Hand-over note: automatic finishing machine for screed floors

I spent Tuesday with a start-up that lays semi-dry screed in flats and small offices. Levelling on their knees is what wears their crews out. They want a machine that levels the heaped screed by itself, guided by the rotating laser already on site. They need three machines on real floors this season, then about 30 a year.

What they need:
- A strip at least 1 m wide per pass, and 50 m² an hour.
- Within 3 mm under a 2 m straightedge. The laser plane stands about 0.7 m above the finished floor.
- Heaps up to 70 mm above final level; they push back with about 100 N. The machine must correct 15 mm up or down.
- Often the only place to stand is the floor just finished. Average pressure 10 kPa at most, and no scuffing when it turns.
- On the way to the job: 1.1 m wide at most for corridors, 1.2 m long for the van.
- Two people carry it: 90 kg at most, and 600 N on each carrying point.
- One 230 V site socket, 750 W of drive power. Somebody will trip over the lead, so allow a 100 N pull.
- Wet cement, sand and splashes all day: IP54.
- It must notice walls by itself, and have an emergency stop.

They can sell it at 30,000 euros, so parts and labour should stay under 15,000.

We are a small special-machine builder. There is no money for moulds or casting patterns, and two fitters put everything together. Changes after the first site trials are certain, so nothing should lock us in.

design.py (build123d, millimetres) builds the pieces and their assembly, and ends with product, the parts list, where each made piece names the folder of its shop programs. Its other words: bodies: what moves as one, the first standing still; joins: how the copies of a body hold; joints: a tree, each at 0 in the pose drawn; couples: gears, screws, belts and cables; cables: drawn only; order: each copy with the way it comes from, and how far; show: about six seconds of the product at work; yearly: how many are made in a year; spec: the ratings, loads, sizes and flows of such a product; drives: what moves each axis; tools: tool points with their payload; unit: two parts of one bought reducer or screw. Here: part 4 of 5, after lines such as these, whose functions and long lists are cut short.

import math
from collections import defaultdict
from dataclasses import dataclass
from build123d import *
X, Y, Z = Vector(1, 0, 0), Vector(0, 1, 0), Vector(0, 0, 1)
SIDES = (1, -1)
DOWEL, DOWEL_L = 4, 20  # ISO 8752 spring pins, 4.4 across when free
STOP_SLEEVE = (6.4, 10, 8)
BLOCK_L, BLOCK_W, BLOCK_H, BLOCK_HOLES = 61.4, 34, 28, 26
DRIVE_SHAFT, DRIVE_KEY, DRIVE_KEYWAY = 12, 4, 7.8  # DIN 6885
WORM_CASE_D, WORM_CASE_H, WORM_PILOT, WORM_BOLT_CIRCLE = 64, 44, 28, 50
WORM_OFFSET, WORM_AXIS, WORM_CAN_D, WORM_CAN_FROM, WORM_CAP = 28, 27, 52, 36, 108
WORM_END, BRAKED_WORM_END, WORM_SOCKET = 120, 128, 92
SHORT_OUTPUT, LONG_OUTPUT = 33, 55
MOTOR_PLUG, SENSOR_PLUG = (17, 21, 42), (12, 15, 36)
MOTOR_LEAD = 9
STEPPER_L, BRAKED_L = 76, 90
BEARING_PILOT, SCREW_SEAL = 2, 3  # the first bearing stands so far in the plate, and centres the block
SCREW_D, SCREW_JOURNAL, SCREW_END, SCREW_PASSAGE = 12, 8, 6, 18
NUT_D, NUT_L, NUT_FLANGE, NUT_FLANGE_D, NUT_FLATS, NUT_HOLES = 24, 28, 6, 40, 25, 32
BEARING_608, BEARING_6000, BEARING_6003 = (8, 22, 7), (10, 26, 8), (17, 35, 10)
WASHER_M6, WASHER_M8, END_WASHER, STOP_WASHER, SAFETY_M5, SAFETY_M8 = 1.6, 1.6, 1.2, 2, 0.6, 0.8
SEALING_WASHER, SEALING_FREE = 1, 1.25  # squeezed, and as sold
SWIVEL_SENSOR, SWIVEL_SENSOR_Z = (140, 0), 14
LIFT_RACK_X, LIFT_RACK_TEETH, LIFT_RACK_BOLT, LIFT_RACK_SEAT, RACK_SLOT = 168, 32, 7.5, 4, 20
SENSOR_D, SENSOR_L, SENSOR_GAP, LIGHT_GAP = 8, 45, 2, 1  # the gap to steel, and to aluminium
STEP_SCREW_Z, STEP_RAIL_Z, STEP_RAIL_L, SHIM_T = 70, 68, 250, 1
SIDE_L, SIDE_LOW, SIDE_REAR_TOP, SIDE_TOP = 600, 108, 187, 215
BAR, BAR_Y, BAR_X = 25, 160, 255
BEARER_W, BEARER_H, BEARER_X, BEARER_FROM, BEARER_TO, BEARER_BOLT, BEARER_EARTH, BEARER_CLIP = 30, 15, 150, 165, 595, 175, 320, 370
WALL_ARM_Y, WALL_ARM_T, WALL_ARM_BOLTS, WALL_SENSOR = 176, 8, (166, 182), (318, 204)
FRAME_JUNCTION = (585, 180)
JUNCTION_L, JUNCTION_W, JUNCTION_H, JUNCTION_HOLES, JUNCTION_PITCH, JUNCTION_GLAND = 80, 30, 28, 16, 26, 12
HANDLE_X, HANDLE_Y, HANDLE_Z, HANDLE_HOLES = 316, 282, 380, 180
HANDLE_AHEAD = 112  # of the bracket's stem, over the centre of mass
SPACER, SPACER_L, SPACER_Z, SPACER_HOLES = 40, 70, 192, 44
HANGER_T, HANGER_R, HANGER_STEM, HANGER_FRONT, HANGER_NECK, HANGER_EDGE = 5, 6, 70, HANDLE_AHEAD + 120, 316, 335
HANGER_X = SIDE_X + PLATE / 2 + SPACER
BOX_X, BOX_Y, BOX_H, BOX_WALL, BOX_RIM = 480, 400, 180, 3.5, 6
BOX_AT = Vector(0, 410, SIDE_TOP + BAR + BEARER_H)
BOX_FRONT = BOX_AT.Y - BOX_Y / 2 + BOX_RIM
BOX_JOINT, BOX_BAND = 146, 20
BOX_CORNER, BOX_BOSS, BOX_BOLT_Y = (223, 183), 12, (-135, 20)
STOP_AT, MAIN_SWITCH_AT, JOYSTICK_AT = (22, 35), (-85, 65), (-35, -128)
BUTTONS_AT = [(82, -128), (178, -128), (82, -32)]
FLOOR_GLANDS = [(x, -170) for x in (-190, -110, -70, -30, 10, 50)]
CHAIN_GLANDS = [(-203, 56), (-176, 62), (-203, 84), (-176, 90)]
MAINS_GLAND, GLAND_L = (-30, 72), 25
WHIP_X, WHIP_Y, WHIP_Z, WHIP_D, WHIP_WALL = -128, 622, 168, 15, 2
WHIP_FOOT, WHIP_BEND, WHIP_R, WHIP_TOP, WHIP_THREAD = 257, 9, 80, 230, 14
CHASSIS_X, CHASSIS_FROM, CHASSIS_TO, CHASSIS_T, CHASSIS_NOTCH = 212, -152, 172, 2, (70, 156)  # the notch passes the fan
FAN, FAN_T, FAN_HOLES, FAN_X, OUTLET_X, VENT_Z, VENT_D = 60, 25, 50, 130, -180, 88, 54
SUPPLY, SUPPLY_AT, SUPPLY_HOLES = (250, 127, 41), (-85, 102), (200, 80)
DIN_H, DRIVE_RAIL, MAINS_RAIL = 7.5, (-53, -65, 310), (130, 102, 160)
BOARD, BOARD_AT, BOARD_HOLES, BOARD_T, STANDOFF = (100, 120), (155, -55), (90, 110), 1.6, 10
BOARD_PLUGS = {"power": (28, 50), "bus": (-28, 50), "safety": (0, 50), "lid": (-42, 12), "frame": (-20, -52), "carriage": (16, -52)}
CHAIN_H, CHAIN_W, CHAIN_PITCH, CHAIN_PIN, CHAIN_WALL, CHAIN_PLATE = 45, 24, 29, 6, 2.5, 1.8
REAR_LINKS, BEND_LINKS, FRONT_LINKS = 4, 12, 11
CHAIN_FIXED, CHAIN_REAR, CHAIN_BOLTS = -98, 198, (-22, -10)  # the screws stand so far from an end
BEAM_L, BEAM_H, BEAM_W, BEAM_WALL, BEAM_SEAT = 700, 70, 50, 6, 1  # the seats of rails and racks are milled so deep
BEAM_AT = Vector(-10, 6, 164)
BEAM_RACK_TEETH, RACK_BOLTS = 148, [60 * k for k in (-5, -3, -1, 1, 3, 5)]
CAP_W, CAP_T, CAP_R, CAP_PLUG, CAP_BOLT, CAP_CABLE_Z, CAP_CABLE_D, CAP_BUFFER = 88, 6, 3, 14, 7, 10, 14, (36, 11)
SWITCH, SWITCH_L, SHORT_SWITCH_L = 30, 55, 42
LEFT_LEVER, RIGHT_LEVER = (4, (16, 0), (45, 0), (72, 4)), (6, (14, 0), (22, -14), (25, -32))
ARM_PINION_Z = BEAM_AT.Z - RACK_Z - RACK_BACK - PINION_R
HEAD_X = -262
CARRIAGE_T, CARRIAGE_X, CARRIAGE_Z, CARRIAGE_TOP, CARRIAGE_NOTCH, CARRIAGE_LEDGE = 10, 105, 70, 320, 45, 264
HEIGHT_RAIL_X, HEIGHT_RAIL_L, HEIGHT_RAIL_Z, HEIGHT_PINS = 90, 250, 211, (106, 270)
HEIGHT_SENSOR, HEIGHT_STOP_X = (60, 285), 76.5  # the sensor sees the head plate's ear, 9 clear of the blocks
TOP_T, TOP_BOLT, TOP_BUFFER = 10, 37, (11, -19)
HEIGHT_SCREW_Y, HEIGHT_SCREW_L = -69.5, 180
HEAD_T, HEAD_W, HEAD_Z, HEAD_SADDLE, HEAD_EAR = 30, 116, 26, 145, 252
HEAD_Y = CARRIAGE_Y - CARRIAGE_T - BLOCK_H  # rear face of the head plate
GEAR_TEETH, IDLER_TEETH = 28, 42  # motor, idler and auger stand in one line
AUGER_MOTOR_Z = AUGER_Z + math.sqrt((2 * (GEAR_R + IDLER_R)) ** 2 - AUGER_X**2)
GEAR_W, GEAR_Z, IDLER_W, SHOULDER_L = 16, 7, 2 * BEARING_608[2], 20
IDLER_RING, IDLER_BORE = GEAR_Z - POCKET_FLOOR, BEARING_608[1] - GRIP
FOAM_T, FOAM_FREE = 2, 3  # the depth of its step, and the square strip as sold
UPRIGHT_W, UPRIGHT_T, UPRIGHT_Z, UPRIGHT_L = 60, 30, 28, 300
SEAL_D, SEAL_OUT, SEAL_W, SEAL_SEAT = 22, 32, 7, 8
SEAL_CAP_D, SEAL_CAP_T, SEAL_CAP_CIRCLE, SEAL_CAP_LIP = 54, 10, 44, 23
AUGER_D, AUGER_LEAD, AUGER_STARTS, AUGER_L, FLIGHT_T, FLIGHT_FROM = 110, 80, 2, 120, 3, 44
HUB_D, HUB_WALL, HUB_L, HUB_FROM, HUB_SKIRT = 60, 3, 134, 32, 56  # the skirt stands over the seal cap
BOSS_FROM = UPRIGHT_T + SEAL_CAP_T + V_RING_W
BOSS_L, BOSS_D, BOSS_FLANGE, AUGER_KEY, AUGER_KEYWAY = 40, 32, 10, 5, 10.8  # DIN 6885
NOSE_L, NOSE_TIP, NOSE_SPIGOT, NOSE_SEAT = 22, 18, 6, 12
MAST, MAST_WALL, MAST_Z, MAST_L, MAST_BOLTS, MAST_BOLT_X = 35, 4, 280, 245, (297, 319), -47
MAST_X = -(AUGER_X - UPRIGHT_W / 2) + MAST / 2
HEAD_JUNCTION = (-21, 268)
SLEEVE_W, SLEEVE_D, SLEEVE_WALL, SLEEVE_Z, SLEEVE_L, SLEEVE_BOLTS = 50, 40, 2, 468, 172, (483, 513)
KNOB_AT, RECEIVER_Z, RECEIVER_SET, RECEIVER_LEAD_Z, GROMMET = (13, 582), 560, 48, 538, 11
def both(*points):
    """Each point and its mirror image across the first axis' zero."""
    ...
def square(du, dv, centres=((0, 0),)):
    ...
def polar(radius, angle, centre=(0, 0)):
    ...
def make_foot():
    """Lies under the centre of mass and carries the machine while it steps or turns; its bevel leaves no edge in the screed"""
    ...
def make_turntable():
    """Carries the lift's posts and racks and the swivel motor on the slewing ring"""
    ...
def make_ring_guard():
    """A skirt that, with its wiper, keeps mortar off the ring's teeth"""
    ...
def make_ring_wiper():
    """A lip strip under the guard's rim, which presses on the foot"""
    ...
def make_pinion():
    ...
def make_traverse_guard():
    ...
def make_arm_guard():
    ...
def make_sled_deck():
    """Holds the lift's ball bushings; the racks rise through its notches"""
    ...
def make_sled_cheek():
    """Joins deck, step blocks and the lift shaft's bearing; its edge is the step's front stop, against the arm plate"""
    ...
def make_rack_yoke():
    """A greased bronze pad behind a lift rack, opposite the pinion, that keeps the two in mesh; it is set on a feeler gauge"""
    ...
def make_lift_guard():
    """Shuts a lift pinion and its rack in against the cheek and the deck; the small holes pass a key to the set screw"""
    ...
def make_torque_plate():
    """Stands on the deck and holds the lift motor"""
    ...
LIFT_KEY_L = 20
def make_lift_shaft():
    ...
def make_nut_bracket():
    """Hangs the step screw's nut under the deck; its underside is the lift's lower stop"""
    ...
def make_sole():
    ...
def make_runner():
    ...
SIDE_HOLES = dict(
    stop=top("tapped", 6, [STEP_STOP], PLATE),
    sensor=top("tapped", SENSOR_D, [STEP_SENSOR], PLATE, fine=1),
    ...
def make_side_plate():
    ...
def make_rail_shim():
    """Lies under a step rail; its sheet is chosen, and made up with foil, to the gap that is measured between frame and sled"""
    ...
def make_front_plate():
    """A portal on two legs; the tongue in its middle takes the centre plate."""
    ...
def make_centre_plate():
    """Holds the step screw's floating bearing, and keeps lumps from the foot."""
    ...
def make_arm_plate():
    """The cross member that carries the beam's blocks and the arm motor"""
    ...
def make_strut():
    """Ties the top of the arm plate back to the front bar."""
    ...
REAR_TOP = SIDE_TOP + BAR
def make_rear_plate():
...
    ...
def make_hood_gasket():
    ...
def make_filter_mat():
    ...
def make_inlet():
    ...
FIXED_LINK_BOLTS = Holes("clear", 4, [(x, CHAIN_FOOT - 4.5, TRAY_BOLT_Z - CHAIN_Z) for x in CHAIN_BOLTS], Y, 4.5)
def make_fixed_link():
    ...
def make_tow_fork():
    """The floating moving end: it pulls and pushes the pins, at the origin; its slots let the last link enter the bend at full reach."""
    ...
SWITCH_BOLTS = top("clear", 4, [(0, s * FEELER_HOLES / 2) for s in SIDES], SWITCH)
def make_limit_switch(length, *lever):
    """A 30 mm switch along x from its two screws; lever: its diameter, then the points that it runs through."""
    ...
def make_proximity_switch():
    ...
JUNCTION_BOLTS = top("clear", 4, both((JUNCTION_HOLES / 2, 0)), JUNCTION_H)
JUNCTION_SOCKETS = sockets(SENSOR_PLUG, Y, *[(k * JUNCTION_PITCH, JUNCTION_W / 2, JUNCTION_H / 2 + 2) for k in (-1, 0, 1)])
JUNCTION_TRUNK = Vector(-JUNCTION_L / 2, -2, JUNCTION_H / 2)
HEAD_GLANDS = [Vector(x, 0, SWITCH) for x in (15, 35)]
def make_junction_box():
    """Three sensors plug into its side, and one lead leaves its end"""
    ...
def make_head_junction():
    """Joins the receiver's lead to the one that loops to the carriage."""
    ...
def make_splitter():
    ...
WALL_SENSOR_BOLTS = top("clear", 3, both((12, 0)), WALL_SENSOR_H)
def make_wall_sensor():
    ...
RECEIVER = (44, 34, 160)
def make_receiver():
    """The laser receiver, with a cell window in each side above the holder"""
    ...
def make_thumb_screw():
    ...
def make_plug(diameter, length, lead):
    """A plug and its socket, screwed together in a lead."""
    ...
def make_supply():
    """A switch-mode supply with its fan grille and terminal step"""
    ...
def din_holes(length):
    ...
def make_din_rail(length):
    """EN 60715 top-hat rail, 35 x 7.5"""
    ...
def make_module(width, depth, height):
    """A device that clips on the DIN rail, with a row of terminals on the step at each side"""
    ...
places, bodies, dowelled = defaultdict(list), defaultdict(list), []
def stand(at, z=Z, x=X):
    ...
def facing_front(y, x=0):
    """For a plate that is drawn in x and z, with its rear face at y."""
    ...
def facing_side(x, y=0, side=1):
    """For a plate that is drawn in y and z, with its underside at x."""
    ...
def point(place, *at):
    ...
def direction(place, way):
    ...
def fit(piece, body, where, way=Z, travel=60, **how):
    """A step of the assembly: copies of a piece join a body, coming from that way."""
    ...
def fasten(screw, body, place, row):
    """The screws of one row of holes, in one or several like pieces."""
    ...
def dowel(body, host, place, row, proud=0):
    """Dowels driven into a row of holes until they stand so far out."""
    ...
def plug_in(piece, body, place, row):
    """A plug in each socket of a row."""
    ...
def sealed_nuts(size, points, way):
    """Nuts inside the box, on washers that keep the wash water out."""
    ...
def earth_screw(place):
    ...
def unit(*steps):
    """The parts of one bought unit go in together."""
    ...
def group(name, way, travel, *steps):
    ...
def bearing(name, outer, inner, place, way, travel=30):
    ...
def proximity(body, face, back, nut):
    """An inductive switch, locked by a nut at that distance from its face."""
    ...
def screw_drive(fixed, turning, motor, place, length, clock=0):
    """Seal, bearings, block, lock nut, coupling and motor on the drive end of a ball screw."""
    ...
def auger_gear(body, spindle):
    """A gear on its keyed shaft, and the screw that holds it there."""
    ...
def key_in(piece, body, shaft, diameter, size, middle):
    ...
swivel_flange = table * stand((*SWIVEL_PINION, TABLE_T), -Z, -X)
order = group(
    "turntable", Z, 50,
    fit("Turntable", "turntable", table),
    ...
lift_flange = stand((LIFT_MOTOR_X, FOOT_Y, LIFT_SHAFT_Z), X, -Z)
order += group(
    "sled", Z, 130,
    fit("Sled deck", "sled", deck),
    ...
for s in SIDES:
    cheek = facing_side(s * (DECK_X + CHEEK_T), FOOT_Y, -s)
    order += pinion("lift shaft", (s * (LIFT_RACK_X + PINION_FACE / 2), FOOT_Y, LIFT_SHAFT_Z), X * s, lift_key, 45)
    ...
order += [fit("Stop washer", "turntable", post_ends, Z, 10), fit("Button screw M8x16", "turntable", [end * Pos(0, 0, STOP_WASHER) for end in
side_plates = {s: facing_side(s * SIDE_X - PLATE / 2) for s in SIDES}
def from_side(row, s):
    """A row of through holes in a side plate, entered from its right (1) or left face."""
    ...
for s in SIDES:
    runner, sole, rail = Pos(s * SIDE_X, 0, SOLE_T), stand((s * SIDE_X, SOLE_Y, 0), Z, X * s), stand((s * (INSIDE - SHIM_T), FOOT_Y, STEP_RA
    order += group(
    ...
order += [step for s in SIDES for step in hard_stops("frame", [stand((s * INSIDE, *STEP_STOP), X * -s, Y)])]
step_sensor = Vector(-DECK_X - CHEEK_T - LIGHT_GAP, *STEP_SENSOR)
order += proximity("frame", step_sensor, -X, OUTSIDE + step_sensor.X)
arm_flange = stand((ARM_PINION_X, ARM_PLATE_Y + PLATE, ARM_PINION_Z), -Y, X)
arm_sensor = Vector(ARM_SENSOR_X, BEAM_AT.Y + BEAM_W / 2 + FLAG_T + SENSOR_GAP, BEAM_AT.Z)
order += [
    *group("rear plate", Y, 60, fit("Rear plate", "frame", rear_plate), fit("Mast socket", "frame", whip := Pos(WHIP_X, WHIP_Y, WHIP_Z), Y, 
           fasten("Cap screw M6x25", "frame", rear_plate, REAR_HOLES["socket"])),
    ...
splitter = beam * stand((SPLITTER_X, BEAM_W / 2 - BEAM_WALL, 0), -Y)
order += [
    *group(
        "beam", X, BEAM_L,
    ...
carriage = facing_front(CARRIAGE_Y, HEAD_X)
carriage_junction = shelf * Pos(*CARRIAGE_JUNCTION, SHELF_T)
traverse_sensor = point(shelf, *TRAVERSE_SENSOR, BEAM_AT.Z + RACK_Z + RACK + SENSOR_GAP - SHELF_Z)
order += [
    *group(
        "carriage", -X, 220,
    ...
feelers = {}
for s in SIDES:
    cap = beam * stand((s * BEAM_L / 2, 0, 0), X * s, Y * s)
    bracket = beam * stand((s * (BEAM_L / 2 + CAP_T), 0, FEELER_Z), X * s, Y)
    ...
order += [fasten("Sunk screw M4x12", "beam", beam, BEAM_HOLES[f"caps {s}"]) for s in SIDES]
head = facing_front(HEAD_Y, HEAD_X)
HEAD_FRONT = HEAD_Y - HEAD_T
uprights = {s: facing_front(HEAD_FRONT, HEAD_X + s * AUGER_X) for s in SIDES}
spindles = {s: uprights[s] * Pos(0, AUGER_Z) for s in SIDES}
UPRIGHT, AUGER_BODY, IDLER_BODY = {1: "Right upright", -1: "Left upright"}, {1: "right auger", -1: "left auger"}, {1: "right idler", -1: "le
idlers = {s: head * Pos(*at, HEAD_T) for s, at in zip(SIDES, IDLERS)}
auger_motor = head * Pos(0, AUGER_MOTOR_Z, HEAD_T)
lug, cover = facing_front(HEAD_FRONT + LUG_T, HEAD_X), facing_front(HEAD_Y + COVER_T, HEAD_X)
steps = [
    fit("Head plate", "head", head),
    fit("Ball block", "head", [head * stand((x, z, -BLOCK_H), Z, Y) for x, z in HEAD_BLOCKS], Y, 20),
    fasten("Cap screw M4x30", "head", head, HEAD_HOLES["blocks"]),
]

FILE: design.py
for s in SIDES:
    spindle, auger = spindles[s], AUGER_BODY[s]
    steps += group(
        f"upright {s}", -Y, 40,
        fit(UPRIGHT[s], "head", uprights[s]),
        dowel("head", f"{UPRIGHT[s]}-1", uprights[s], upright_holes(s)["dowels"], DOWEL_L / 2),
        *group(
            f"spindle {s}", -Y, 60,
            fit("Auger shaft", auger, spindle),
            bearing("Auger bearing", "head", auger, spindle * Pos(0, 0, UPRIGHT_T - BEARING_6003[2]), Y, 60),
            fit("Bearing spacer", auger, spindle * Pos(0, 0, BEARING_6003[2]), Y, 50),
            bearing("Auger bearing", "head", auger, spindle, Y, 40),
            fit("Gear spacer", auger, spindle * Pos(0, 0, -GEAR_Z), Y, 30),
            key_in("Key 4x14", auger, spindle, DRIVE_SHAFT, DRIVE_KEY, GEAR_KEY[0]),
        ),
        *group(f"seal {s}", -Y, 60, fit("Seal cap", "head", cap := spindle * Pos(0, 0, UPRIGHT_T)), fit("Lip seal", "head", cap * Pos(0, 0, SEAL_SEAT - SEAL_W), Y, 15)),
        fasten("Sunk screw M3x16", "head", cap, SEAL_CAP_HOLES["upright"]),
        fit("V-ring", auger, cap * Pos(0, 0, SEAL_CAP_T), -Y, 50),
        key_in("Key 5x28", auger, spindle, BEARING_6003[0], AUGER_KEY, BOSS_KEY[0]),
    )
    steps.append(fasten("Button screw M4x40", "head", uprights[s], upright_holes(s)["pin"]))
steps.append(fasten("Cap screw M6x35", "head", head, HEAD_HOLES["uprights"]))
steps.append(fasten("Button screw M6x10", "head", uprights[1], upright_holes(1)["top"]))
steps += group("auger motor", -Y, 40, unit(fit("Auger motor case", "head", auger_motor), fit("Auger motor output", "auger motor", auger_motor)), *auger_gear("auger motor", auger_motor))
steps.append(fasten("Cap screw M4x12", "head", auger_motor, AUGER_MOTOR_BOLTS))
for s, (x, z) in zip(SIDES, IDLERS):
    bearing_angle = math.degrees(math.atan2(z - AUGER_MOTOR_Z, x))
    idler = idlers[s] * Pos(0, 0, -GEAR_Z - IDLER_W) * Rot(0, 0, bearing_angle + 180 + (bearing_angle * GEAR_TEETH - 180) / IDLER_TEETH)  # a gap toward the motor gear's tooth
    steps += [
        *auger_gear(AUGER_BODY[s], spindles[s]),
        *group(f"idler {s}", Y, 45, fit("Idler gear", IDLER_BODY[s], idler),
               *[bearing("Idler bearing", IDLER_BODY[s], "head", idler * Pos(0, 0, k * BEARING_608[2]), Y, 20) for k in (1, 0)],
               fit("Idler ring", "head", idler * Pos(0, 0, -IDLER_RING), Y, 10), fit("Shoulder screw", "head", idler * stand((0, 0, -IDLER_RING), -Z), Y, 35),
               fit("Idler ring", "head", idler * Pos(0, 0, IDLER_W), -Y, 20)),
        fit("Washer M6", "head", idlers[s], -Y, 15),
        fit("Nut M6", "head", idlers[s] * Pos(0, 0, WASHER_M6), -Y, 15),
    ]
mast = Pos(HEAD_X + MAST_X, HEAD_FRONT - MAST / 2, MAST_Z)
sleeve = Pos(HEAD_X + MAST_X, HEAD_FRONT + SLEEVE_WALL - SLEEVE_D / 2, SLEEVE_Z)
receiver = sleeve * Pos(0, RECEIVER[1] / 2 + SLEEVE_WALL - SLEEVE_D / 2, RECEIVER_Z - SLEEVE_Z)
head_junction = stand((HEAD_X + HEAD_JUNCTION[0], HEAD_FRONT, HEAD_JUNCTION[1]), -Y, -Z)
height_screw = Pos(HEAD_X, HEIGHT_SCREW_Y, CARRIAGE_LEDGE + TOP_T)
holder, top_plate = Pos(HEAD_X, HEIGHT_SCREW_Y, HEAD_SADDLE), Pos(HEAD_X, HEIGHT_SCREW_Y, CARRIAGE_LEDGE)
height_nut = holder * Pos(0, 0, -NUT_FLANGE)
order += [
    *group(
        "head", Z, 320, *steps,
        fit("Gear gasket", "head", facing_front(HEAD_Y + FOAM_FREE - FOAM_T, HEAD_X), Y, 20),
        fit("Gear cover", "head", cover, Y, 20),
        fasten("Button screw M4x8", "head", cover, COVER_HOLES["head"]),
        *group("height screw", Z, 250, unit(fit("Height screw", "height screw", height_screw), fit("Height nut", "head", height_nut)), fit("Nut holder", "head", holder, Z, 160),
               fasten("Cap screw M4x12", "head", height_nut, NUT_BOLTS_UNDER)),
        fasten("Cap screw M5x20", "head", holder, HOLDER_HOLES["head"]),
        fit("Mast lug", "head", lug, Y, 20),
        fasten("Cap screw M6x20", "head", lug, LUG_HOLES["upright"]),
    ),
    *proximity("carriage", height_sensor := point(carriage, *HEIGHT_SENSOR, CARRIAGE_T + BLOCK_H - LIGHT_GAP), Y, CARRIAGE_T + BLOCK_H - LIGHT_GAP),
    *group("top plate", Z, 90, fit("Top plate", "carriage", top_plate), fit("Buffer", "carriage", [top_plate * Pos(*p) for p in both(TOP_BUFFER)], -Z, 10)),
    fasten("Cap screw M5x20", "carriage", top_plate, TOP_HOLES["carriage"]),
    *screw_drive("carriage", "height screw", "Height motor", height_screw, BRAKED_L),
    fit("Head junction", "head", head_junction, -Y, 40),
    fasten("Cap screw M4x40", "head", head_junction, SWITCH_BOLTS),
    *group("mast", -Y, 40, fit("Mast", "head", mast), *[fit("Mast spacer", "head", mast * stand(Vector(p) + Y * MAST_WALL, Y), -Z, 50) for p in reversed(MAST_HOLES["lug"].at)],
           fit("Receiver holder", "head", sleeve, Z, 70), fasten("Button screw M4x8", "head", sleeve, SLEEVE_HOLES["mast"]),
           fit("Grommet", "head", sleeve * stand(SLEEVE_HOLES["lead"].at[0], -X, Y), -X, 10), fit("Receiver", "receiver", receiver, Z, 90),
           fit("Thumb screw M6x12", "receiver", sleeve * stand((KNOB_AT[0], -SLEEVE_D / 2, KNOB_AT[1] - SLEEVE_Z), -Y), -Y, 14)),
    fasten("Cap screw M5x45", "head", mast, MAST_HOLES["lug"]),
]

# The augers, welded aside: the flights stand in a helical jig, and the boss against its shoulder
FLIGHT_ROWS = 2 * AUGER_L // AUGER_LEAD
FLIGHTS = AUGER_STARTS * FLIGHT_ROWS
for s in SIDES:
    tube, auger = spindles[s] * Pos(0, 0, HUB_FROM), AUGER_BODY[s]
    flights = [spindles[s] * Pos(0, 0, FLIGHT_FROM + AUGER_LEAD * (k + 0.5) / 2) * Rot(0, 0, 180 * k + 360 * n / AUGER_STARTS) for n in range(AUGER_STARTS) for k in range(FLIGHT_ROWS)]
    order += group(f"auger {s}", -Y, 50, fit("Auger tube", auger, tube), fit("Auger boss", auger, spindles[s] * Pos(0, 0, BOSS_FROM), Y, 50),
                   *[fit("Flight", auger, flight, direction(flight, X), 60) for flight in flights])
    order += [fit("Auger nose", auger, nose := tube * Pos(0, 0, HUB_L), -Y, 20), fit("Safety washer M8", auger, nose * Pos(0, 0, NOSE_SEAT), -Y, 15),
              fit("Cap screw M8x110", auger, nose * Pos(0, 0, NOSE_SEAT + SAFETY_M8), -Y, 125)]
auger_hood = facing_front(HEAD_FRONT - UPRIGHT_T, HEAD_X)
order += [fit("Auger hood", "head", auger_hood, -Y, 180), fasten("Button screw M4x8", "head", auger_hood, AUGER_HOOD_HOLES["uprights"])]

# Bearers, handles and fittings of the frame
front_bar = Pos(0, BAR_Y + BAR / 2, SIDE_TOP)

bearers = [Pos(s * BEARER_X, 0, REAR_TOP) for s in SIDES]
clips = [stand((s * BEARER_X, BEARER_CLIP, REAR_TOP), -Z, X * -s) for s in SIDES]
clipped = lambda clip: [fit("Cable clip", "frame", clip, -Z, 15), fasten("Button screw M4x10", "frame", clip, CLIP_BOLT)]
wall_arm = facing_front(WALL_ARM_Y)
wall_sensor = wall_arm * Pos(*WALL_SENSOR, WALL_ARM_T)
frame_junction = stand((-OUTSIDE, *FRAME_JUNCTION), -X, Y)
order += [
    *group("wall sensor", X, 30, fit("Sensor arm", "frame", wall_arm), fit("Wall sensor", "frame", wall_sensor, -Y, 20), fasten("Cap screw M3x25", "frame", wall_sensor, WALL_SENSOR_BOLTS)),
    fasten("Cap screw M4x20", "frame", side_plates[1], from_side(SIDE_HOLES["wall_arm"], -1)),
    fit("Frame junction", "frame", frame_junction, -X, 20),
    fasten("Cap screw M4x35", "frame", frame_junction, JUNCTION_BOLTS),
    plug_in("Sensor plug", "frame", frame_junction, JUNCTION_SOCKETS),
    fit("Front bar", "frame", front_bar, Z, 20),
    fasten("Cap screw M6x30", "frame", front_bar, BAR_HOLES["sides"]),
    *group("right bearer", Z, 20, fit("Bearer", "frame", bearers[0]), *clipped(clips[0]), *earth_screw(frame_earth := bearers[0] * stand((0, BEARER_EARTH, 0), -Z))),
    *group("left bearer", Z, 20, fit("Bearer", "frame", bearers[1]), *clipped(clips[1])),
    fasten("Cap screw M6x20", "frame", bearers, BEARER_HOLES["frame"]),
]
for s in SIDES:
    hanger, handle = facing_side(s * HANGER_X, HANDLE_Y, s), stand((s * HANDLE_X, HANDLE_Y - HANDLE_AHEAD, HANDLE_Z), Z, Y)
    order += [
        fit("Handle spacer", "frame", facing_side(s * OUTSIDE, HANDLE_Y, s) * Pos(0, SPACER_Z), X * s, 20),
        *group(f"handle {s}", X * s, 20, fit("Right handle bracket" if s > 0 else "Left handle bracket", "frame", hanger), fit("Handle", "frame", handle, Z, 20), fasten("Cap screw M8x30", "frame", handle, HANDLE_BOLTS),
               fit("Lock nut M8", "frame", [handle * stand((x, 0, -HANGER_T), -Z) for x, *_ in HANDLE_BOLTS.at], -Z, 25)),
        fasten("Cap screw M8x55", "frame", hanger, HANGER_HOLES["frame"]),
    ]

# The control box
box = Pos(BOX_AT)
chassis = box * Pos(0, 0, BOX_BOSS)
CHASSIS_TOP = BOX_BOSS + CHASSIS_T
MODULES = {  # width, depth and height; the rail, and x of each copy
    "DC driver": ((29, 96, 85), DRIVE_RAIL, (-162, -132, -102, -42, -12)),
    "Stepper driver": ((29, 96, 85), DRIVE_RAIL, (-192, -72)),
    "Contactor": ((36, 76, 66), DRIVE_RAIL, (22, 59)),
    "Safety relay": ((22.5, 96, 95), DRIVE_RAIL, (89.5,)),
    "Inrush limiter": ((17.5, 85, 62), MAINS_RAIL, (59.5,)),
    "Breaker": ((36, 85, 72), MAINS_RAIL, (185,)),
    "Mains filter": ((40, 85, 62), MAINS_RAIL, (145,)),
    "Logic supply": ((53, 90, 60), MAINS_RAIL, (96,)),
}
on_rail = lambda which: sorted((x, name) for name, (_, rail, xs) in MODULES.items() for x in xs if rail is which)
din_rails = [box * Pos(x, y, CHASSIS_TOP) for x, y, _ in (DRIVE_RAIL, MAINS_RAIL)]
board = box * Pos(*BOARD_AT, BOX_BOSS + STANDOFF)
vents = [box * stand(p, Y, -X) for p in VENTS.at]
fan = vents[0] * stand((0, 0, -BOX_WALL), -Z)
inside_front = BOX_FRONT + BOX_WALL
order += [
    *group(
        "box", Z, 200,
        fit("Box", "frame", box),
        *[fit("Gland", "frame", [box * stand(p, -row.way) for p in row.at], -row.way, 15) for row in GLAND_HOLES],
        *[fit("Gland nut", "frame", [box * stand(Vector(p) + row.way * BOX_WALL, row.way) * Rot(0, 0, 30) for p in row.at], row.way, 10) for row in GLAND_HOLES],
        fit("Filter mat", "frame", vents, Y, 10),
        fit("Hood gasket", "frame", vents, Y, 10),
        fit("Filter hood", "frame", vents, Y, 15),
        fit("Fan", "frame", fan, -Y, 20),
        fasten("Cap screw M4x35", "frame", fan, FAN_BOLTS),
        fasten("Button screw M4x10", "frame", box, vent_bolts(OUTLET_X)),
        fit("Chain tray", "frame", Pos(), -Y, 20),
        fasten("Button screw M5x12", "frame", Pos(), TRAY_HOLES["box"]),
        *sealed_nuts(5, [(x, inside_front, z) for x, _, z in TRAY_HOLES["box"].at], Y),
        fit("Fixed link", "frame", fixed_link := Pos(CHAIN_FIXED, CHAIN_REAR, CHAIN_Z), -Y, 30),
        fasten("Button screw M4x16", "frame", fixed_link, FIXED_LINK_BOLTS),
        *sealed_nuts(4, [(x, inside_front, z) for x, _, z in TRAY_HOLES["chain"].at], Y),
    ),
    *group("cable mast", Z, 60, fit("Cable mast", "frame", whip), fit("Inlet", "frame", whip * stand(WHIP_END, WHIP_WAY, Y), WHIP_WAY, 25)),
    fit("Set screw M6x10", "frame", [whip * stand((0, WHIP_D / 2 + 10, z), Y) for *_, z in SOCKET_DRILLING["grubs"].at], Y, 15),
    fit("Grommet", "frame", whip * stand((0, 0, 0), -Z), -Z, 10),
    fit("Sealing washer M6", "frame", [chassis * Pos(x, y, -SEALING_WASHER) for x, y in BOX_BOLTS], Z, 160),
    *group(
        "electrics", Z, 160,
        fit("Mounting plate", "frame", chassis),
        fit("Standoff", "frame", [chassis * Pos(*p) for p in square(*BOARD_HOLES, [BOARD_AT])], -Z, 15),
        fit("Clinch nut", "frame", [chassis * stand(p, -Z) for p in CHASSIS_HOLES["nuts"].at], -Z, 10),
        fit("Drive supply", "frame", box * Pos(*SUPPLY_AT, CHASSIS_TOP), Z, 20),
        fasten("Button screw M4x6", "frame", chassis, CHASSIS_HOLES["supply"]),
        fit("Drive rail", "frame", din_rails[0], Z, 20),
        fasten("Button screw M4x6", "frame", din_rails[0], din_holes(DRIVE_RAIL[2])),
        fit("Mains rail", "frame", din_rails[1], Z, 20),
        fasten("Button screw M4x6", "frame", din_rails[1], din_holes(MAINS_RAIL[2])),
        *earth_screw(earth := box * Pos(*EARTH_AT, CHASSIS_TOP)),
        *[fit(name, "frame", box * Pos(x, DRIVE_RAIL[1], CHASSIS_TOP), -X, 320) for x, name in reversed(on_rail(DRIVE_RAIL))],
        *[fit(name, "frame", box * Pos(x, MAINS_RAIL[1], CHASSIS_TOP), X, 180) for x, name in on_rail(MAINS_RAIL)],
    ),
    fit("Sealing washer M6", "frame", [chassis * Pos(x, y, CHASSIS_T) for x, y in BOX_BOLTS], Z, 160),
    fasten("Button screw M6x25", "frame", chassis * Pos(0, 0, SEALING_WASHER), CHASSIS_HOLES["box"]),
    fit("Controller board", "frame", board, Z, 20),
    fasten("Button screw M3x6", "frame", board, BOARD_DRILLING["standoffs"]),
    fit("Gasket", "frame", box * Pos(0, 0, BOX_JOINT), Z, 20),
]
on_lid = lambda at, rise=0: box * Pos(*at, BOX_H + rise)
order += [
    *group(
        "lid", Z, 60,
        fit("Lid", "frame", box),
        fit("Legend plate", "frame", [on_lid(at) for at in (JOYSTICK_AT, *BUTTONS_AT)], Z, 10),
        fit("Switch plate", "frame", on_lid(MAIN_SWITCH_AT), Z, 10),
        fit("Panel seal", "frame", [on_lid(at) for at in CONTROLS], Z, 10),
        fit("Stop button", "frame", on_lid(STOP_AT, SEALING_WASHER), Z, 55),
        fit("Main switch", "frame", on_lid(MAIN_SWITCH_AT, SEALING_WASHER), Z, 55),
        fit("Joystick", "frame", on_lid(JOYSTICK_AT, SEALING_WASHER), Z, 55),
        fit("Push button", "frame", [on_lid(at, SEALING_WASHER) for at in BUTTONS_AT], Z, 55),
        fit("Panel nut", "frame", [on_lid(at, -BOX_WALL - 6) for at in CONTROLS], -Z, 50),
    ),
    fasten("Button screw M5x25", "frame", box, LID_BOLTS),
]

# The cable chain: each link is sprung over the pins of the one before
LINKS = REAR_LINKS + BEND_LINKS + FRONT_LINKS
LINK_BODY = ["frame", *[f"link {k}" for k in range(1, LINKS)]]


def heading(k, rolled=0):
    """The way that link k points when the bend has rolled on by so many links."""
    return -CHAIN_TURN * min(max(k - REAR_LINKS - rolled + 0.5, 0), BEND_LINKS)


links = [fixed_link]
for k in range(1, LINKS):
    links.append(links[-1] * Pos(CHAIN_PITCH, 0, 0) * Rot(0, 0, heading(k) - heading(k - 1)))
    order.append(fit("Chain link" if k < LINKS - 1 else "Tow link", LINK_BODY[k], links[k], in_place="opened"))

# The plugs that hang in the head's leads: one end, the other, and the diameters of plug and lead
PLUGS = {"Black plug": ((-381, -174, 384), (-361, -174, 345), 19, 6), "Metal plug": ((-367, -156, 336), (-351, -156, 285), 13, 5),
         "White plug": ((-254, -158, 352), (-236, -158, 322), 26, MOTOR_LEAD), "White sleeve": ((-235, -158, 314), (-221, -158, 270), 16, MOTOR_LEAD)}
for name, (start, end, *_) in PLUGS.items():
    order.append(fit(name, "head", Location(Plane(start, z_dir=Vector(end) - Vector(start))), -Y, 40))


def make_lead_plug(name):
    start, end, diameter, lead = PLUGS[name]
    return make_plug(diameter, round((Vector(end) - Vector(start)).length), lead)


# ---------------------------------------------------------------- cables

BLACK_LEAD, GREY_LEAD, GREEN_LEAD, BUS_LEAD = "black rubber", "light grey plastic", "#6fcf9a plastic", "#6a3d9a plastic"
LIVE, NEUTRAL, EARTH, PLUS, MINUS = "brown plastic", "blue plastic", "#b5c92e plastic", "red plastic", "black plastic"


def cable(d, finish, *way):
    """A cable along a polygon with rounded corners; a word names the body that carries the points after it."""
    stops = []
    for item in way:
        if isinstance(item, str):
            body = item
        else:
            stops.append((body, Vector(item)))
    legs = [b - a for (_, a), (_, b) in zip(stops, stops[1:])]
    slopes = [0, *[math.tan(math.radians(u.get_angle(v)) / 2) for u, v in zip(legs, legs[1:])], 0]
    room = [leg.length / max(a + b, 1e-3) for leg, a, b in zip(legs, slopes, slopes[1:])]
    through = [(*stops[0], legs[0])]
    for k, (body, corner) in enumerate(stops[1:-1], 1):
        cut = slopes[k] * min(0.95 * room[k - 1], 0.95 * room[k], 8 * d)
        through += [(body, corner + leg.normalized() * (s * cut), leg) for s, leg in ((-1, legs[k - 1]), (1, legs[k]))] if cut > 3 else [(body, corner, legs[k - 1].normalized() + legs[k].normalized())]
    through.append((*stops[-1], legs[-1]))
    return {"d": d, "finish": finish, "through": [[body, [round(c, 1) for c in p], [round(c, 3) for c in leg.normalized()]] for body, p, leg in through]}


def wire(d, finish, start, end, level):
    """A wire in the box: from a terminal to that level, across, and to the other terminal. One from the lid goes round by the hinges, so that the lid can stand open."""
    loop = [(start.X + x, LID_LOOP_Y, level) for x in (0, 24)] if start.Z > BOX_AT.Z + BOX_H - BARREL_L else []
    return cable(d, finish, "frame", start, (start.X, start.Y, level), *loop, (end.X, end.Y, level), end)


def pair(finishes, start, end, level, d=2.5):
    return [wire(d, finish, start + X * 3 * s, end + X * 3 * s, level + 3.5 * k) for k, (s, finish) in enumerate(zip(SIDES, finishes))]


def coil(start, end, bodies, turns=6, radius=12):
    """The way of a coiled lead between two bodies."""
    plane, corners = Plane(start, z_dir=Vector(end) - Vector(start)), 4 * turns
    rise = (Vector(end) - Vector(start)).length / (corners + 3)
    return [item for k in range(corners) for item in (bodies[2 * k // corners], plane.from_local_coords((*polar(radius * math.sqrt(2), 90 * k), rise * (k + 2))))]


def terminal(name, side, copy=0, along=0):
    """On a module's front (-1) or rear (1) step; copies count from the left."""
    (_, depth, height), rail, xs = MODULES[name]
    return point(box, xs[copy] + along, rail[1] + side * (depth / 2 - 4), CHASSIS_TOP + height - 18)


def contact(at):
    return point(on_lid(at, SEALING_WASHER - BARREL_L), 0, 0, 0)


def into(piece, copy, straight):
    """The last leg of a lead, straight into the tail of its plug."""
    length = (MOTOR_PLUG if piece == "Motor plug" else SENSOR_PLUG)[2]
    return [point(places[piece][copy], 0, 0, length + beyond) for beyond in (straight, 0)]


def floor_gland(k, level):
    """From that level in the box straight down through a gland in its floor."""
    x, y, z = point(box, *FLOOR_GLANDS[k], 0)
    return [(x, y, level), (x, y, z - GLAND_L), (x, y, LOOM_Z)]


def under_box(k, driver):
    """From a driver's terminal to the loom under the box."""
    return ["frame", driver, driver + Z * 28, *floor_gland(k, driver.Z + 28)]


def along_chain(lane):
    return [item for body, link in zip(LINK_BODY, links) for item in (body, point(link, CHAIN_PITCH / 2, 0, CHAIN_LANES[lane]))]


def to_carriage(lane, d, inside, *beyond):
    """From inside the box through a gland and the chain, and on to its plug."""
    x, y, z = point(box, CHAIN_GLANDS[lane][0], -BOX_WALL_Y, CHAIN_GLANDS[lane][1])
    high = CHAIN_Z + CHAIN_LANES[lane]
    out = y - (54 if lane % 2 else 64)
    return cable(d, BLACK_LEAD, "frame", *inside, (x, y + 20, z), (x, out, z), (x + 42, out, high), (CHAIN_FIXED - 16, CHAIN_REAR, high), *along_chain(lane),
                 "carriage", (CHAIN_MOVING - 22, CHAIN_FRONT, high), (CHAIN_MOVING - CHAIN_TURNS[lane], CHAIN_FRONT, high), *beyond)


def rolling_loop(clip, body, *way):
    """Through a clip under a bearer, then in a U that rolls with the step to a motor's plug."""
    eye = point(clip, CLIP_EYE)
    return [eye - Y * 45, (eye.X, LOOP_Y, eye.Z), body, (way[0].X, LOOP_Y, way[0].Z), *way]


def in_plug(name, before, after):
    start, end = (Vector(p) for p in PLUGS[name][:2])
    return start - (end - start).normalized() * before, end + (end - start).normalized() * after


LOOM_Z, LOOP_Y, LID_LOOP_Y, CHAIN_LANES, CHAIN_TURNS = 202, 470, BOX_FRONT + 40, (-14.5, -6, 3.5, 13), (62, 74, 74, 54)
plug_of = {name: point(board, *at, BOARD_T) for name, at in BOARD_PLUGS.items()}
motor_of = {name: terminal(kind, -1, copy) for name, kind, copy in (("height", "Stepper driver", 0), ("augers", "DC driver", 0), ("traverse", "DC driver", 1), ("swivel", "DC driver", 2),
                                                                    ("step", "Stepper driver", 1), ("arm", "DC driver", 3), ("lift", "DC driver", 4))}
motor_plug = {name: into("Motor plug", copy, 32) for copy, name in enumerate(("step", "arm", "swivel", "lift", "traverse", "height"))}
sensor_plug = {name: into("Sensor plug", copy, 18) for copy, name in enumerate(("receiver", "height", "traverse", "step", "wall", "feelers"))}
drivers = [terminal(name, 1, MODULES[name][2].index(x)) for x, name in reversed(on_rail(DRIVE_RAIL)) if name.endswith("driver")]
supply_step = point(box, SUPPLY_AT[0] + SUPPLY[0] / 2 - 9, SUPPLY_AT[1], CHASSIS_TOP + SUPPLY[2] - 18)
mains_in, earth_lug = point(box, MAINS_GLAND[0], BOX_WALL_Y - 12, MAINS_GLAND[1]), point(earth, 0, 16, 2.9)
main_switch, stop_button = contact(MAIN_SWITCH_AT), contact(STOP_AT)
lift_can = point(lift_flange, WORM_OFFSET, WORM_SOCKET, 1 - WORM_AXIS - WORM_CAN_D / 2)
trunk = lambda junction, straight: [point(junction, JUNCTION_TRUNK - X * (JUNCTION_GLAND + beyond)) for beyond in (straight, 0)]
head_gland = [[point(head_junction, at + Z * (JUNCTION_GLAND + beyond)) for beyond in (0, 16)] for at in HEAD_GLANDS]
left_end, right_end = (BEAM_AT.X + s * (BEAM_L / 2 + CAP_T) for s in (-1, 1))
cap_hole = BEAM_AT.Z + CAP_CABLE_Z

# Rails
#   230 V, 4 A: inlet, 3 x 1.5 lead, main switch, 10 A RCBO, filter, both supplies.
#   Earth: its own screw on the mounting plate, from there to the drive supply and to a screw on the frame; the inlet's body earths the cable mast.
#   48 V, 15.6 A: drive supply, two contactors in series, inrush limiter, then from driver to driver in 2.5 mm2; augers, arm, traverse and height take 14 A together.
#   24 V, 2.5 A: logic supply, to the box's fan, the safety relay, the board and, from driver to driver, their logic, so that a stop loses no position.   5 V, 0.5 A: the board's converter.
# Motors, each in one shielded lead of 9 with 0.75 mm2 power cores and 0.14 mm2 pairs, unbroken from its driver to its plug
#   augers (6.3 A, 10 A peak): DC driver 1, chain, white plug.   traverse (6 A): DC driver 2, chain.   height (4 A): stepper driver 1, chain.
#   swivel, arm (6 A) and lift (7 A): DC drivers 3, 4 and 5, floor glands.   step (4 A): stepper driver 2, floor gland.
# Brakes of arm, traverse and height, 24 V 0.3 A each: their drivers' brake outputs, which drop with the 48 V.
# Sensors, 24 V
#   swivel, lift and arm home: through their motors' leads to the drivers' inputs and 24 V.   step home, wall sensor, both feelers: frame junction, board.
#   traverse home, height home: carriage junction, board.   laser receiver: black plug, head junction, metal plug, carriage junction, the board's RS-485 bus.
# Stop button: two channels to the safety relay, whose two outputs drop a contactor each; it resets, by the lid's rear button, only through the mirror contacts of both.
# Heat: 70 W in the box; the walls and 9 m3/h from the filter fan keep it 13 K over the room.
cables = [
    # mains
    cable(8, BLACK_LEAD, "frame", point(whip, WHIP_END), point(whip, 0, 0, WHIP_FOOT + 6), (WHIP_X, WHIP_Y, WHIP_Z - 34), (-75, 668, WHIP_Z - 34), (mains_in.X, 668, mains_in.Z),
          point(box, MAINS_GLAND[0], BOX_WALL_Y + GLAND_L, MAINS_GLAND[1]), mains_in),
    *[cable(2.5, finish, "frame", mains_in + X * 2 * s, mains_in + (5 * s, -24, 0), (-28 + 5 * s, 540, 380), (-28 + 5 * s, LID_LOOP_Y, 380), (-60 + 5 * s, LID_LOOP_Y, 380),
            main_switch + (5 * s, 4, -11), main_switch + (5 * s, 4, 0)) for s, finish in zip(SIDES, (LIVE, NEUTRAL))],
    cable(2.5, EARTH, "frame", mains_in + Z * 2, mains_in + (0, -14, 2), (10, 566, 350), (212, 566, 350), (212, 470, 350), earth_lug + (0, 11, 30), earth_lug + Y * 11, earth_lug),
    cable(2.5, EARTH, "frame", earth_lug, earth_lug + Y * 8, earth_lug + (-40, 4, 14), (45, 456, 290), (45, 500, 312), supply_step + (0, 18, 20), supply_step + Y * 18),
    cable(5, EARTH, "frame", earth_lug, earth_lug + Y * 12, (222, 463, 286), (222, 244, 300), *floor_gland(5, 312), (BEARER_X, 262, 228), point(frame_earth, 0, 16, 2.9)),
    *pair((LIVE, NEUTRAL), main_switch - Y * 5, terminal("Breaker", 1), 374),
    *pair((LIVE, NEUTRAL), terminal("Breaker", -1), terminal("Mains filter", -1), 335),
    *pair((LIVE, NEUTRAL), terminal("Mains filter", 1, along=-8), terminal("Logic supply", 1), 325),
    *pair((LIVE, NEUTRAL), terminal("Mains filter", 1, along=8), supply_step + Y * 42, 338),
    # 48 V, 24 V and the stop circuit
    *pair((PLUS, MINUS), supply_step - Y * 42, terminal("Contactor", 1, 0, -8), 335, 3.5),
    *pair((PLUS, MINUS), terminal("Contactor", -1, 0, -8), terminal("Contactor", -1, 1, -8), 340, 3.5),
    *pair((PLUS, MINUS), terminal("Contactor", 1, 1, -8), terminal("Inrush limiter", -1), 340, 3.5),
    *pair((PLUS, MINUS), terminal("Inrush limiter", 1), drivers[0] + X * 7, 350, 3.5),
    *[wire(3.5, finish, a + (-7, 2 * s, 0), b + (7, 2 * s, 0), 352) for a, b in zip(drivers, drivers[1:]) for s, finish in zip(SIDES, (PLUS, MINUS))],
    *pair((PLUS, MINUS), terminal("Logic supply", -1, along=-21), drivers[0] - X * 9, 358, 2),
    *[wire(2, finish, a + (-12, 2 * s, 0), b + (12, 2 * s, 0), 344) for a, b in zip(drivers, drivers[1:]) for s, finish in zip(SIDES, (PLUS, MINUS))],
    *pair((PLUS, MINUS), terminal("Logic supply", -1, along=14), plug_of["power"], 330, 2),
    *pair((PLUS, MINUS), terminal("Logic supply", -1, along=-14), terminal("Safety relay", 1, along=4), 357, 2),
    *pair((PLUS, MINUS), terminal("Logic supply", -1), point(fan, 0, 0, FAN_T), 345, 2),
    *pair((GREY_LEAD, GREY_LEAD), contact(BUTTONS_AT[-1]), terminal("Safety relay", -1, along=1), 366, 2),
    *pair((GREY_LEAD, GREY_LEAD), stop_button, terminal("Safety relay", 1, along=-6), 372, 3),
    *[core for k in range(2) for core in pair((PLUS, MINUS), terminal("Safety relay", -1, along=-6 + 2 * k), terminal("Contactor", -1, k, 8), 356 - 7 * k, 2)],
    *[wire(2, GREY_LEAD, a, b, 356) for a, b in ((terminal("Safety relay", 1, along=9), terminal("Contactor", 1, 1, 13)), (terminal("Contactor", 1, 1, 5), terminal("Contactor", 1, 0, 13)),
                                                 (terminal("Contactor", 1, 0, 5), terminal("Safety relay", 1)))],
    wire(3, GREY_LEAD, terminal("Safety relay", -1, along=6), plug_of["safety"], 376),
    # controls and the drivers' bus
    *[core for k, at in enumerate((JOYSTICK_AT, *BUTTONS_AT[:-1])) for core in pair((GREY_LEAD, MINUS), contact(at), plug_of["lid"] + Y * (4 * k - 6), 381 - 7 * k, 2)],
    cable(3, BUS_LEAD, "frame", plug_of["bus"], plug_of["bus"] + Z * 52, (10, 408, 331), drivers[0] + (0, 18, 32), drivers[0] + Z * 32, drivers[0]),
    *[wire(3, BUS_LEAD, a - X * 2, b + X * 2, 360) for a, b in zip(drivers, drivers[1:])],
    # the base's motors
    cable(MOTOR_LEAD, BLACK_LEAD, *under_box(1, motor_of["swivel"]), (-110, 296, LOOM_Z), *rolling_loop(clips[1], "turntable", *motor_plug["swivel"])),
    cable(MOTOR_LEAD, BLACK_LEAD, *under_box(2, motor_of["step"]), (-70, 400, LOOM_Z + 10), (0, motor_plug["step"][0].Y, LOOM_Z + 10), motor_plug["step"][1]),
    cable(MOTOR_LEAD, BLACK_LEAD, *under_box(3, motor_of["arm"]), (motor_plug["arm"][0].X, 170, LOOM_Z), *motor_plug["arm"]),
    cable(MOTOR_LEAD, BLACK_LEAD, *under_box(4, motor_of["lift"]), (80, 290, LOOM_Z), *rolling_loop(clips[0], "sled", motor_plug["lift"][1])),
    # the base's sensors
    cable(4, BLACK_LEAD, "turntable", tail := point(foot, *SWIVEL_SENSOR, SWIVEL_SENSOR_Z + SENSOR_L), tail + Z * 13, tail + (-30, 0, 13), tail + (-30, 0, -13), point(swivel_flange, -115, 0, -6),
          point(swivel_flange, -WORM_CASE_D / 2, 0, -6)),
    cable(4, BLACK_LEAD, "sled", tail := point(lift_sensor, 0, 0, SENSOR_L), tail + Z * 18, (14, tail.Y, 118), (14, lift_can.Y, lift_can.Z), lift_can),
    cable(4, BLACK_LEAD, "frame", tail := arm_sensor + Y * SENSOR_L, tail + Y * 16, point(arm_flange, WORM_OFFSET + WORM_CAN_D / 2 - 1, BEAM_AT.Z - ARM_PINION_Z, -WORM_AXIS)),
    cable(7, BLACK_LEAD, "frame", plug_of["frame"], plug_of["frame"] + Z * 30, (135, 250, 309), (135, 250, 385), (-140, 262, 385), *floor_gland(0, 300), (-204, 290, 214), (-204, 400, 214),
          (-243, 460, 200), *trunk(frame_junction, 30)),
    cable(4, BLACK_LEAD, "frame", tail := step_sensor - X * SENSOR_L, tail - X * 14, tail + (-14, 90, 0), *sensor_plug["step"]),
    cable(4, BLACK_LEAD, "frame", tail := point(wall_sensor, -19, 0, 9), tail - X * 18, (266, 160, 222), (262, 190, 222), (-254, 190, 222), (-238, 215, 160), (-238, 470, 160), (-253, 530, 100), *sensor_plug["wall"]),
    *[cable(4, BLACK_LEAD, "beam", tail := point(feelers[s], 12, 0, SWITCH / 2) + Z * SWITCH / 2, tail + Z * 14, (tail.X, BEAM_AT.Y - 3, cap_hole), (end - 40 * s, BEAM_AT.Y - 3, cap_hole),
            point(splitter, 60 * s, -5, 6), point(splitter, 22 * s, -5, 6)) for s, end in ((1, right_end), (-1, left_end))],
    cable(4, GREY_LEAD, "beam", point(splitter, -22, 5, 6), point(splitter, -60, 5, 6), (left_end + 40, BEAM_AT.Y + 3, cap_hole), (left_end - 6, BEAM_AT.Y + 3, cap_hole), (left_end - 26, BEAM_AT.Y + 3, cap_hole), bend := (left_end - 26, 100, cap_hole),
          *coil(bend, tied := (-262, 150, cap_hole), ("beam", "frame")), tied, (-245, 215, 150), (-245, 400, 150), (-259, 520, 96), *sensor_plug["feelers"]),
    # through the chain
    to_carriage(0, 7, [plug_of["carriage"], plug_of["carriage"] + Z * 30, (171, 258, 309), (171, 258, 376), (-150, 276, 376), (-212, 292, 345), (-203, 290, 311)], *trunk(carriage_junction, 91)),
    to_carriage(1, MOTOR_LEAD, [motor_of["traverse"], motor_of["traverse"] + Z * 28, (-164, 274, 364), (-176, 251, 317)], (-375, 44, 316), (-233, 44, 316), *motor_plug["traverse"]),
    to_carriage(2, MOTOR_LEAD, [motor_of["height"], motor_of["height"] + Z * 28, (-203, 260, 364)], *motor_plug["height"]),
    to_carriage(3, MOTOR_LEAD, [motor_of["augers"], motor_of["augers"] + Z * 28, (-176, 258, 364)], (-355, CHAIN_FRONT, 398), (-195, CHAIN_FRONT, 398), (-195, -80, 440), (-255, -116, 446),
                "head", (-270, -158, 410), *in_plug("White plug", 14, -25)),
    # on the carriage and to the head
    cable(4, BLACK_LEAD, "carriage", tail := traverse_sensor + Z * SENSOR_L, tail + Z * 16, sensor_plug["traverse"][0] + Z * 27, *sensor_plug["traverse"]),
    cable(4, BLACK_LEAD, "carriage", tail := height_sensor + Y * SENSOR_L, tail + Y * 30, sensor_plug["height"][0] + Z * 36, *sensor_plug["height"]),
    cable(MOTOR_LEAD, BLACK_LEAD, "head", *in_plug("White plug", -25, 4), *in_plug("White sleeve", 0, -40), *in_plug("White sleeve", -46, 20), (-222, -136, 190), (-232, -136, 150), point(auger_motor, 15, 15, 25)),
    cable(5, GREY_LEAD, "receiver", tail := point(receiver, -2, 0, 0), "head", (tail.X, tail.Y, RECEIVER_LEAD_Z), (-345, tail.Y, RECEIVER_LEAD_Z), (-385, -165, 470), *in_plug("Black plug", 22, -10)),
    cable(5, GREEN_LEAD, "head", *in_plug("Black plug", -33, 12), *reversed(head_gland[0])),
    cable(5, GREY_LEAD, "head", *head_gland[1], *reversed(in_plug("Metal plug", -43, 26))),
    cable(5, GREY_LEAD, "head", *reversed(in_plug("Metal plug", 30, -43)), (-385, -120, 400), "carriage", (-392, -50, 380), (-392, 20, 296), sensor_plug["receiver"][0] + Z * 47, *sensor_plug["receiver"]),
]


def copies(piece, shape):
    return [place * shape for place in places[piece]]


if __name__ == "__main__":
    assembly = Compound(children=[
        *copies("Turntable", make_turntable()),  # Turntable
        *copies("Gearmotor case", make_worm_case(WORM_END, SIDE_SOCKET[1])),  # Gearmotor case
        *copies("Gearmotor output", make_worm_output(SHORT_OUTPUT)),  # Gearmotor output
        *copies("Pinion", make_pinion()),  # Pinion
        *copies("Post", make_post()),  # Post
        *copies("Lift rack", make_rack(LIFT_RACK_TEETH, LIFT_RACK_TAP)),  # Lift rack
        *copies("Slewing ring outer", make_slewing_outer()),  # Slewing ring outer
        *copies("Slewing ring inner", make_slewing_inner()),  # Slewing ring inner
        *copies("Ring guard", make_ring_guard()),  # Ring guard
        *copies("Ring wiper", make_ring_wiper()),  # Ring wiper
        *copies("Foot", make_foot()),  # Foot
        *copies("Nut M6", make_nut(6, 10, 5.2)),  # Nut M6
        *copies("Proximity switch", make_proximity_switch()),  # Proximity switch
        *copies("Thin nut M8", make_nut(8, 13, 4)),  # Thin nut M8
        *copies("Sled deck", make_sled_deck()),  # Sled deck
        *copies("Torque plate", make_torque_plate()),  # Torque plate
        *copies("Lift gearmotor case", make_worm_case(WORM_END, END_SOCKET)),  # Lift gearmotor case
        *copies("Lift gearmotor output", make_worm_sleeve()),  # Lift gearmotor output
        *copies("Ball bushing", make_ball_bushing()),  # Ball bushing
        *copies("Nut bracket", make_nut_bracket()),  # Nut bracket
        *copies("Lift shaft", make_lift_shaft()),  # Lift shaft
        *copies("Key 4x20", make_key(DRIVE_KEY, LIFT_KEY_L)),  # Key 4x20
        *copies("Lift guard", make_lift_guard()),  # Lift guard
        *copies("Sled cheek", make_sled_cheek()),  # Sled cheek
        *copies("Rack yoke", make_rack_yoke()),  # Rack yoke
        *copies("Lift bearing outer ring", make_outer_ring(BEARING_6000)),  # Lift bearing outer ring
        *copies("Lift bearing inner ring", make_inner_ring(BEARING_6000)),  # Lift bearing inner ring
        *copies("Ball block", make_ball_block()),  # Ball block
        *copies("Dowel", make_dowel()),  # Dowel
        *copies("Stop washer", make_tube(8.4, 24, STOP_WASHER)),  # Stop washer
        *copies("Side plate", make_side_plate()),  # Side plate
        *copies("Runner", make_runner()),  # Runner
        *copies("Sole", make_sole()),  # Sole
        *copies("Rail shim", make_rail_shim()),  # Rail shim
        *copies("Step rail", make_rail(STEP_RAIL_L)),  # Step rail
        *copies("Stop sleeve", make_tube(*STOP_SLEEVE)),  # Stop sleeve
        *copies("Rear plate", make_rear_plate()),  # Rear plate
        *copies("Mast socket", make_mast_socket()),  # Mast socket
        *copies("Step screw", make_ball_screw(STEP_SCREW_L, STEP_SCREW_NOSE)),  # Step screw
        *copies("Step nut", make_ball_nut()),  # Step nut

        *copies("Screw seal", make_tube(SCREW_D, SCREW_PASSAGE, SCREW_SEAL)),  # Screw seal
        *copies("Thrust bearing outer ring", make_outer_ring(BEARING_608)),  # Thrust bearing outer ring
        *copies("Thrust bearing inner ring", make_inner_ring(BEARING_608)),  # Thrust bearing inner ring
        *copies("Motor block", make_motor_block()),  # Motor block
        *copies("Washer M8", make_tube(8.4, 16, WASHER_M8)),  # Washer M8
        *copies("Lock nut M8x1", make_lock_nut()),  # Lock nut M8x1
        *copies("Coupling", make_coupling()),  # Coupling
        *copies("Step motor case", make_stepper(STEPPER_L)),  # Step motor case
        *copies("Step motor rotor", make_stepper_rotor()),  # Step motor rotor
        *copies("Blanking plug", make_blanking_plug()),  # Blanking plug
        *copies("Motor plug", make_cable_plug(*MOTOR_PLUG)),  # Motor plug
        *copies("Sensor plug", make_cable_plug(*SENSOR_PLUG)),  # Sensor plug
        *copies("Arm plate", make_arm_plate()),  # Arm plate
        *copies("Strut", make_strut()),  # Strut
        *copies("Arm gearmotor case", make_worm_case(BRAKED_WORM_END, SIDE_SOCKET[1])),  # Arm gearmotor case
        *copies("Arm gearmotor output", make_worm_output(LONG_OUTPUT)),  # Arm gearmotor output
        *copies("Beam", make_beam()),  # Beam
        *copies("Beam rail", make_rail(BEAM_L)),  # Beam rail
        *copies("Top rack", make_rack(BEAM_RACK_TEETH, TOP_RACK_HOLES)),  # Top rack
        *copies("Bottom rack", make_bottom_rack()),  # Bottom rack
        *copies("Splitter", make_splitter()),  # Splitter
        *copies("Arm flag", make_arm_flag()),  # Arm flag
        *copies("Arm guard", make_arm_guard()),  # Arm guard
        *copies("Front plate", make_front_plate()),  # Front plate
        *copies("Nose bearing outer ring", make_outer_ring(BEARING_608)),  # Nose bearing outer ring
        *copies("Nose bearing inner ring", make_inner_ring(BEARING_608)),  # Nose bearing inner ring
        *copies("Centre plate", make_centre_plate()),  # Centre plate
        *copies("Lock nut M8", make_lock_nut()),  # Lock nut M8
        *copies("Carriage plate", make_carriage_plate()),  # Carriage plate
        *copies("Rail pin", make_rail_pin()),  # Rail pin
        *copies("Height rail", make_rail(HEIGHT_RAIL_L)),  # Height rail
        *copies("Chain anchor", make_chain_anchor()),  # Chain anchor
        *copies("Tow fork", make_tow_fork()),  # Tow fork
        *copies("Motor shelf", make_motor_shelf()),  # Motor shelf
        *copies("Traverse gearmotor case", make_worm_case(BRAKED_WORM_END, SIDE_SOCKET[-1])),  # Traverse gearmotor case
        *copies("Traverse gearmotor output", make_worm_output(SHORT_OUTPUT)),  # Traverse gearmotor output
        *copies("Traverse guard", make_traverse_guard()),  # Traverse guard
        *copies("Carriage junction", make_junction_box()),  # Carriage junction
        *copies("Beam cap", make_beam_cap()),  # Beam cap
        *copies("Buffer", make_buffer()),  # Buffer
        *copies("Cap grommet", make_grommet(CAP_CABLE_D)),  # Cap grommet
        *copies("Feeler bracket", make_feeler_bracket()),  # Feeler bracket
        *copies("Right feeler", make_limit_switch(SHORT_SWITCH_L, *RIGHT_LEVER)),  # Right feeler
        *copies("Left feeler", make_limit_switch(SWITCH_L, *LEFT_LEVER)),  # Left feeler
        *copies("Head plate", make_head_plate()),  # Head plate
        *copies("Auger motor case", make_auger_motor()),  # Auger motor case
        *copies("Auger motor output", make_auger_output()),  # Auger motor output
        *copies("Right upright", make_right_upright()),  # Right upright
        *copies("Auger shaft", make_auger_shaft()),  # Auger shaft
        *copies("Auger bearing outer ring", make_outer_ring(BEARING_6003)),  # Auger bearing outer ring
        *copies("Auger bearing inner ring", make_inner_ring(BEARING_6003)),  # Auger bearing inner ring
        *copies("Bearing spacer", make_bearing_spacer()),  # Bearing spacer
        *copies("Gear spacer", make_gear_spacer()),  # Gear spacer
        *copies("Key 4x14", make_key(DRIVE_KEY, GEAR_KEY[1])),  # Key 4x14
        *copies("Seal cap", make_seal_cap()),  # Seal cap
        *copies("Lip seal", make_tube(SEAL_D, SEAL_OUT, SEAL_W)),  # Lip seal
        *copies("V-ring", make_v_ring()),  # V-ring
        *copies("Key 5x28", make_key(AUGER_KEY, BOSS_KEY[1])),  # Key 5x28
        *copies("Left upright", make_left_upright()),  # Left upright
        *copies("Auger gear", make_auger_gear()),  # Auger gear
        *copies("End washer", make_tube(5.3, 15, END_WASHER)),  # End washer
        *copies("Safety washer M5", make_tube(5.3, 9, SAFETY_M5)),  # Safety washer M5
        *copies("Idler gear", make_idler_gear()),  # Idler gear
        *copies("Idler bearing outer ring", make_outer_ring(BEARING_608)),  # Idler bearing outer ring
        *copies("Idler bearing inner ring", make_inner_ring(BEARING_608)),  # Idler bearing inner ring
        *copies("Idler ring", make_tube(8.1, 12, IDLER_RING)),  # Idler ring
        *copies("Shoulder screw", make_shoulder_screw()),  # Shoulder screw
        *copies("Washer M6", make_tube(6.4, 12, WASHER_M6)),  # Washer M6
        *copies("Gear gasket", make_gear_gasket()),  # Gear gasket
        *copies("Gear cover", make_gear_cover()),  # Gear cover
        *copies("Height screw", make_ball_screw(HEIGHT_SCREW_L)),  # Height screw
        *copies("Height nut", make_ball_nut()),  # Height nut
        *copies("Nut holder", make_nut_holder()),  # Nut holder
        *copies("Mast lug", make_mast_lug()),  # Mast lug
        *copies("Top plate", make_top_plate()),  # Top plate
        *copies("Height motor case", make_stepper(BRAKED_L)),  # Height motor case
        *copies("Height motor rotor", make_stepper_rotor()),  # Height motor rotor
        *copies("Head junction", make_head_junction()),  # Head junction
        *copies("Mast", make_mast()),  # Mast
        *copies("Mast spacer", make_tube(5.3, 8, MAST - 2 * MAST_WALL)),  # Mast spacer
        *copies("Receiver holder", make_receiver_holder()),  # Receiver holder
        *copies("Grommet", make_grommet(GROMMET)),  # Grommet
        *copies("Receiver", make_receiver()),  # Receiver
        *copies("Thumb screw M6x12", make_thumb_screw()),  # Thumb screw M6x12
        *copies("Auger tube", make_auger_tube()),  # Auger tube
        *copies("Auger boss", make_auger_boss()),  # Auger boss
        *copies("Flight", make_flight()),  # Flight
        *copies("Auger nose", make_auger_nose()),  # Auger nose
        *copies("Safety washer M8", make_tube(8.4, 13, SAFETY_M8)),  # Safety washer M8
        *copies("Auger hood", make_auger_hood()),  # Auger hood
        *copies("Sensor arm", make_sensor_arm()),  # Sensor arm
        *copies("Wall sensor", make_wall_sensor()),  # Wall sensor
        *copies("Frame junction", make_junction_box()),  # Frame junction
        *copies("Front bar", make_front_bar()),  # Front bar
        *copies("Bearer", make_bearer()),  # Bearer
        *copies("Cable clip", make_cable_clip()),  # Cable clip
        *copies("Earth lug", make_earth_lug()),  # Earth lug
        *copies("Earth lock washer", make_tube(4.3, 9, 0.5)),  # Earth lock washer
        *copies("Earth screw", make_button_screw(4, 8)),  # Earth screw
        *copies("Handle spacer", make_handle_spacer()),  # Handle spacer
        *copies("Right handle bracket", make_right_handle_bracket()),  # Right handle bracket
        *copies("Handle", make_handle()),  # Handle
        *copies("Left handle bracket", make_left_handle_bracket()),  # Left handle bracket
        *copies("Box", make_box()),  # Box
        *copies("Gland", make_gland()),  # Gland
        *copies("Gland nut", make_nut(16, 19, 3)),  # Gland nut
        *copies("Filter mat", make_filter_mat()),  # Filter mat
        *copies("Hood gasket", make_hood_gasket()),  # Hood gasket
        *copies("Filter hood", make_filter_hood()),  # Filter hood
        *copies("Fan", make_fan()),  # Fan
        *copies("Chain tray", make_chain_tray()),  # Chain tray
        *copies("Sealing washer M5", make_tube(5, 10, SEALING_FREE)),  # Sealing washer M5
        *copies("Nut M5", make_nut(5, 8, 4.7)),  # Nut M5
        *copies("Fixed link", make_fixed_link()),  # Fixed link
        *copies("Sealing washer M4", make_tube(4, 9, SEALING_FREE)),  # Sealing washer M4
        *copies("Nut M4", make_nut(4, 7, 3.2)),  # Nut M4
        *copies("Cable mast", make_cable_mast()),  # Cable mast
        *copies("Inlet", make_inlet()),  # Inlet
        *copies("Sealing washer M6", make_tube(6, 16, SEALING_FREE)),  # Sealing washer M6
        *copies("Mounting plate", make_mounting_plate()),  # Mounting plate
        *copies("Standoff", make_tube(3, STANDOFF_D, STANDOFF)),  # Standoff
        *copies("Clinch nut", make_clinch_nut()),  # Clinch nut
        *copies("Drive supply", make_supply()),  # Drive supply
        *copies("Drive rail", make_din_rail(DRIVE_RAIL[2])),  # Drive rail
        *copies("Mains rail", make_din_rail(MAINS_RAIL[2])),  # Mains rail
        *copies("Safety relay", make_module(*MODULES["Safety relay"][0])),  # Safety relay
        *copies("Contactor", make_module(*MODULES["Contactor"][0])),  # Contactor
        *copies("DC driver", make_module(*MODULES["DC driver"][0])),  # DC driver
        *copies("Stepper driver", make_module(*MODULES["Stepper driver"][0])),  # Stepper driver
        *copies("Logic supply", make_module(*MODULES["Logic supply"][0])),  # Logic supply
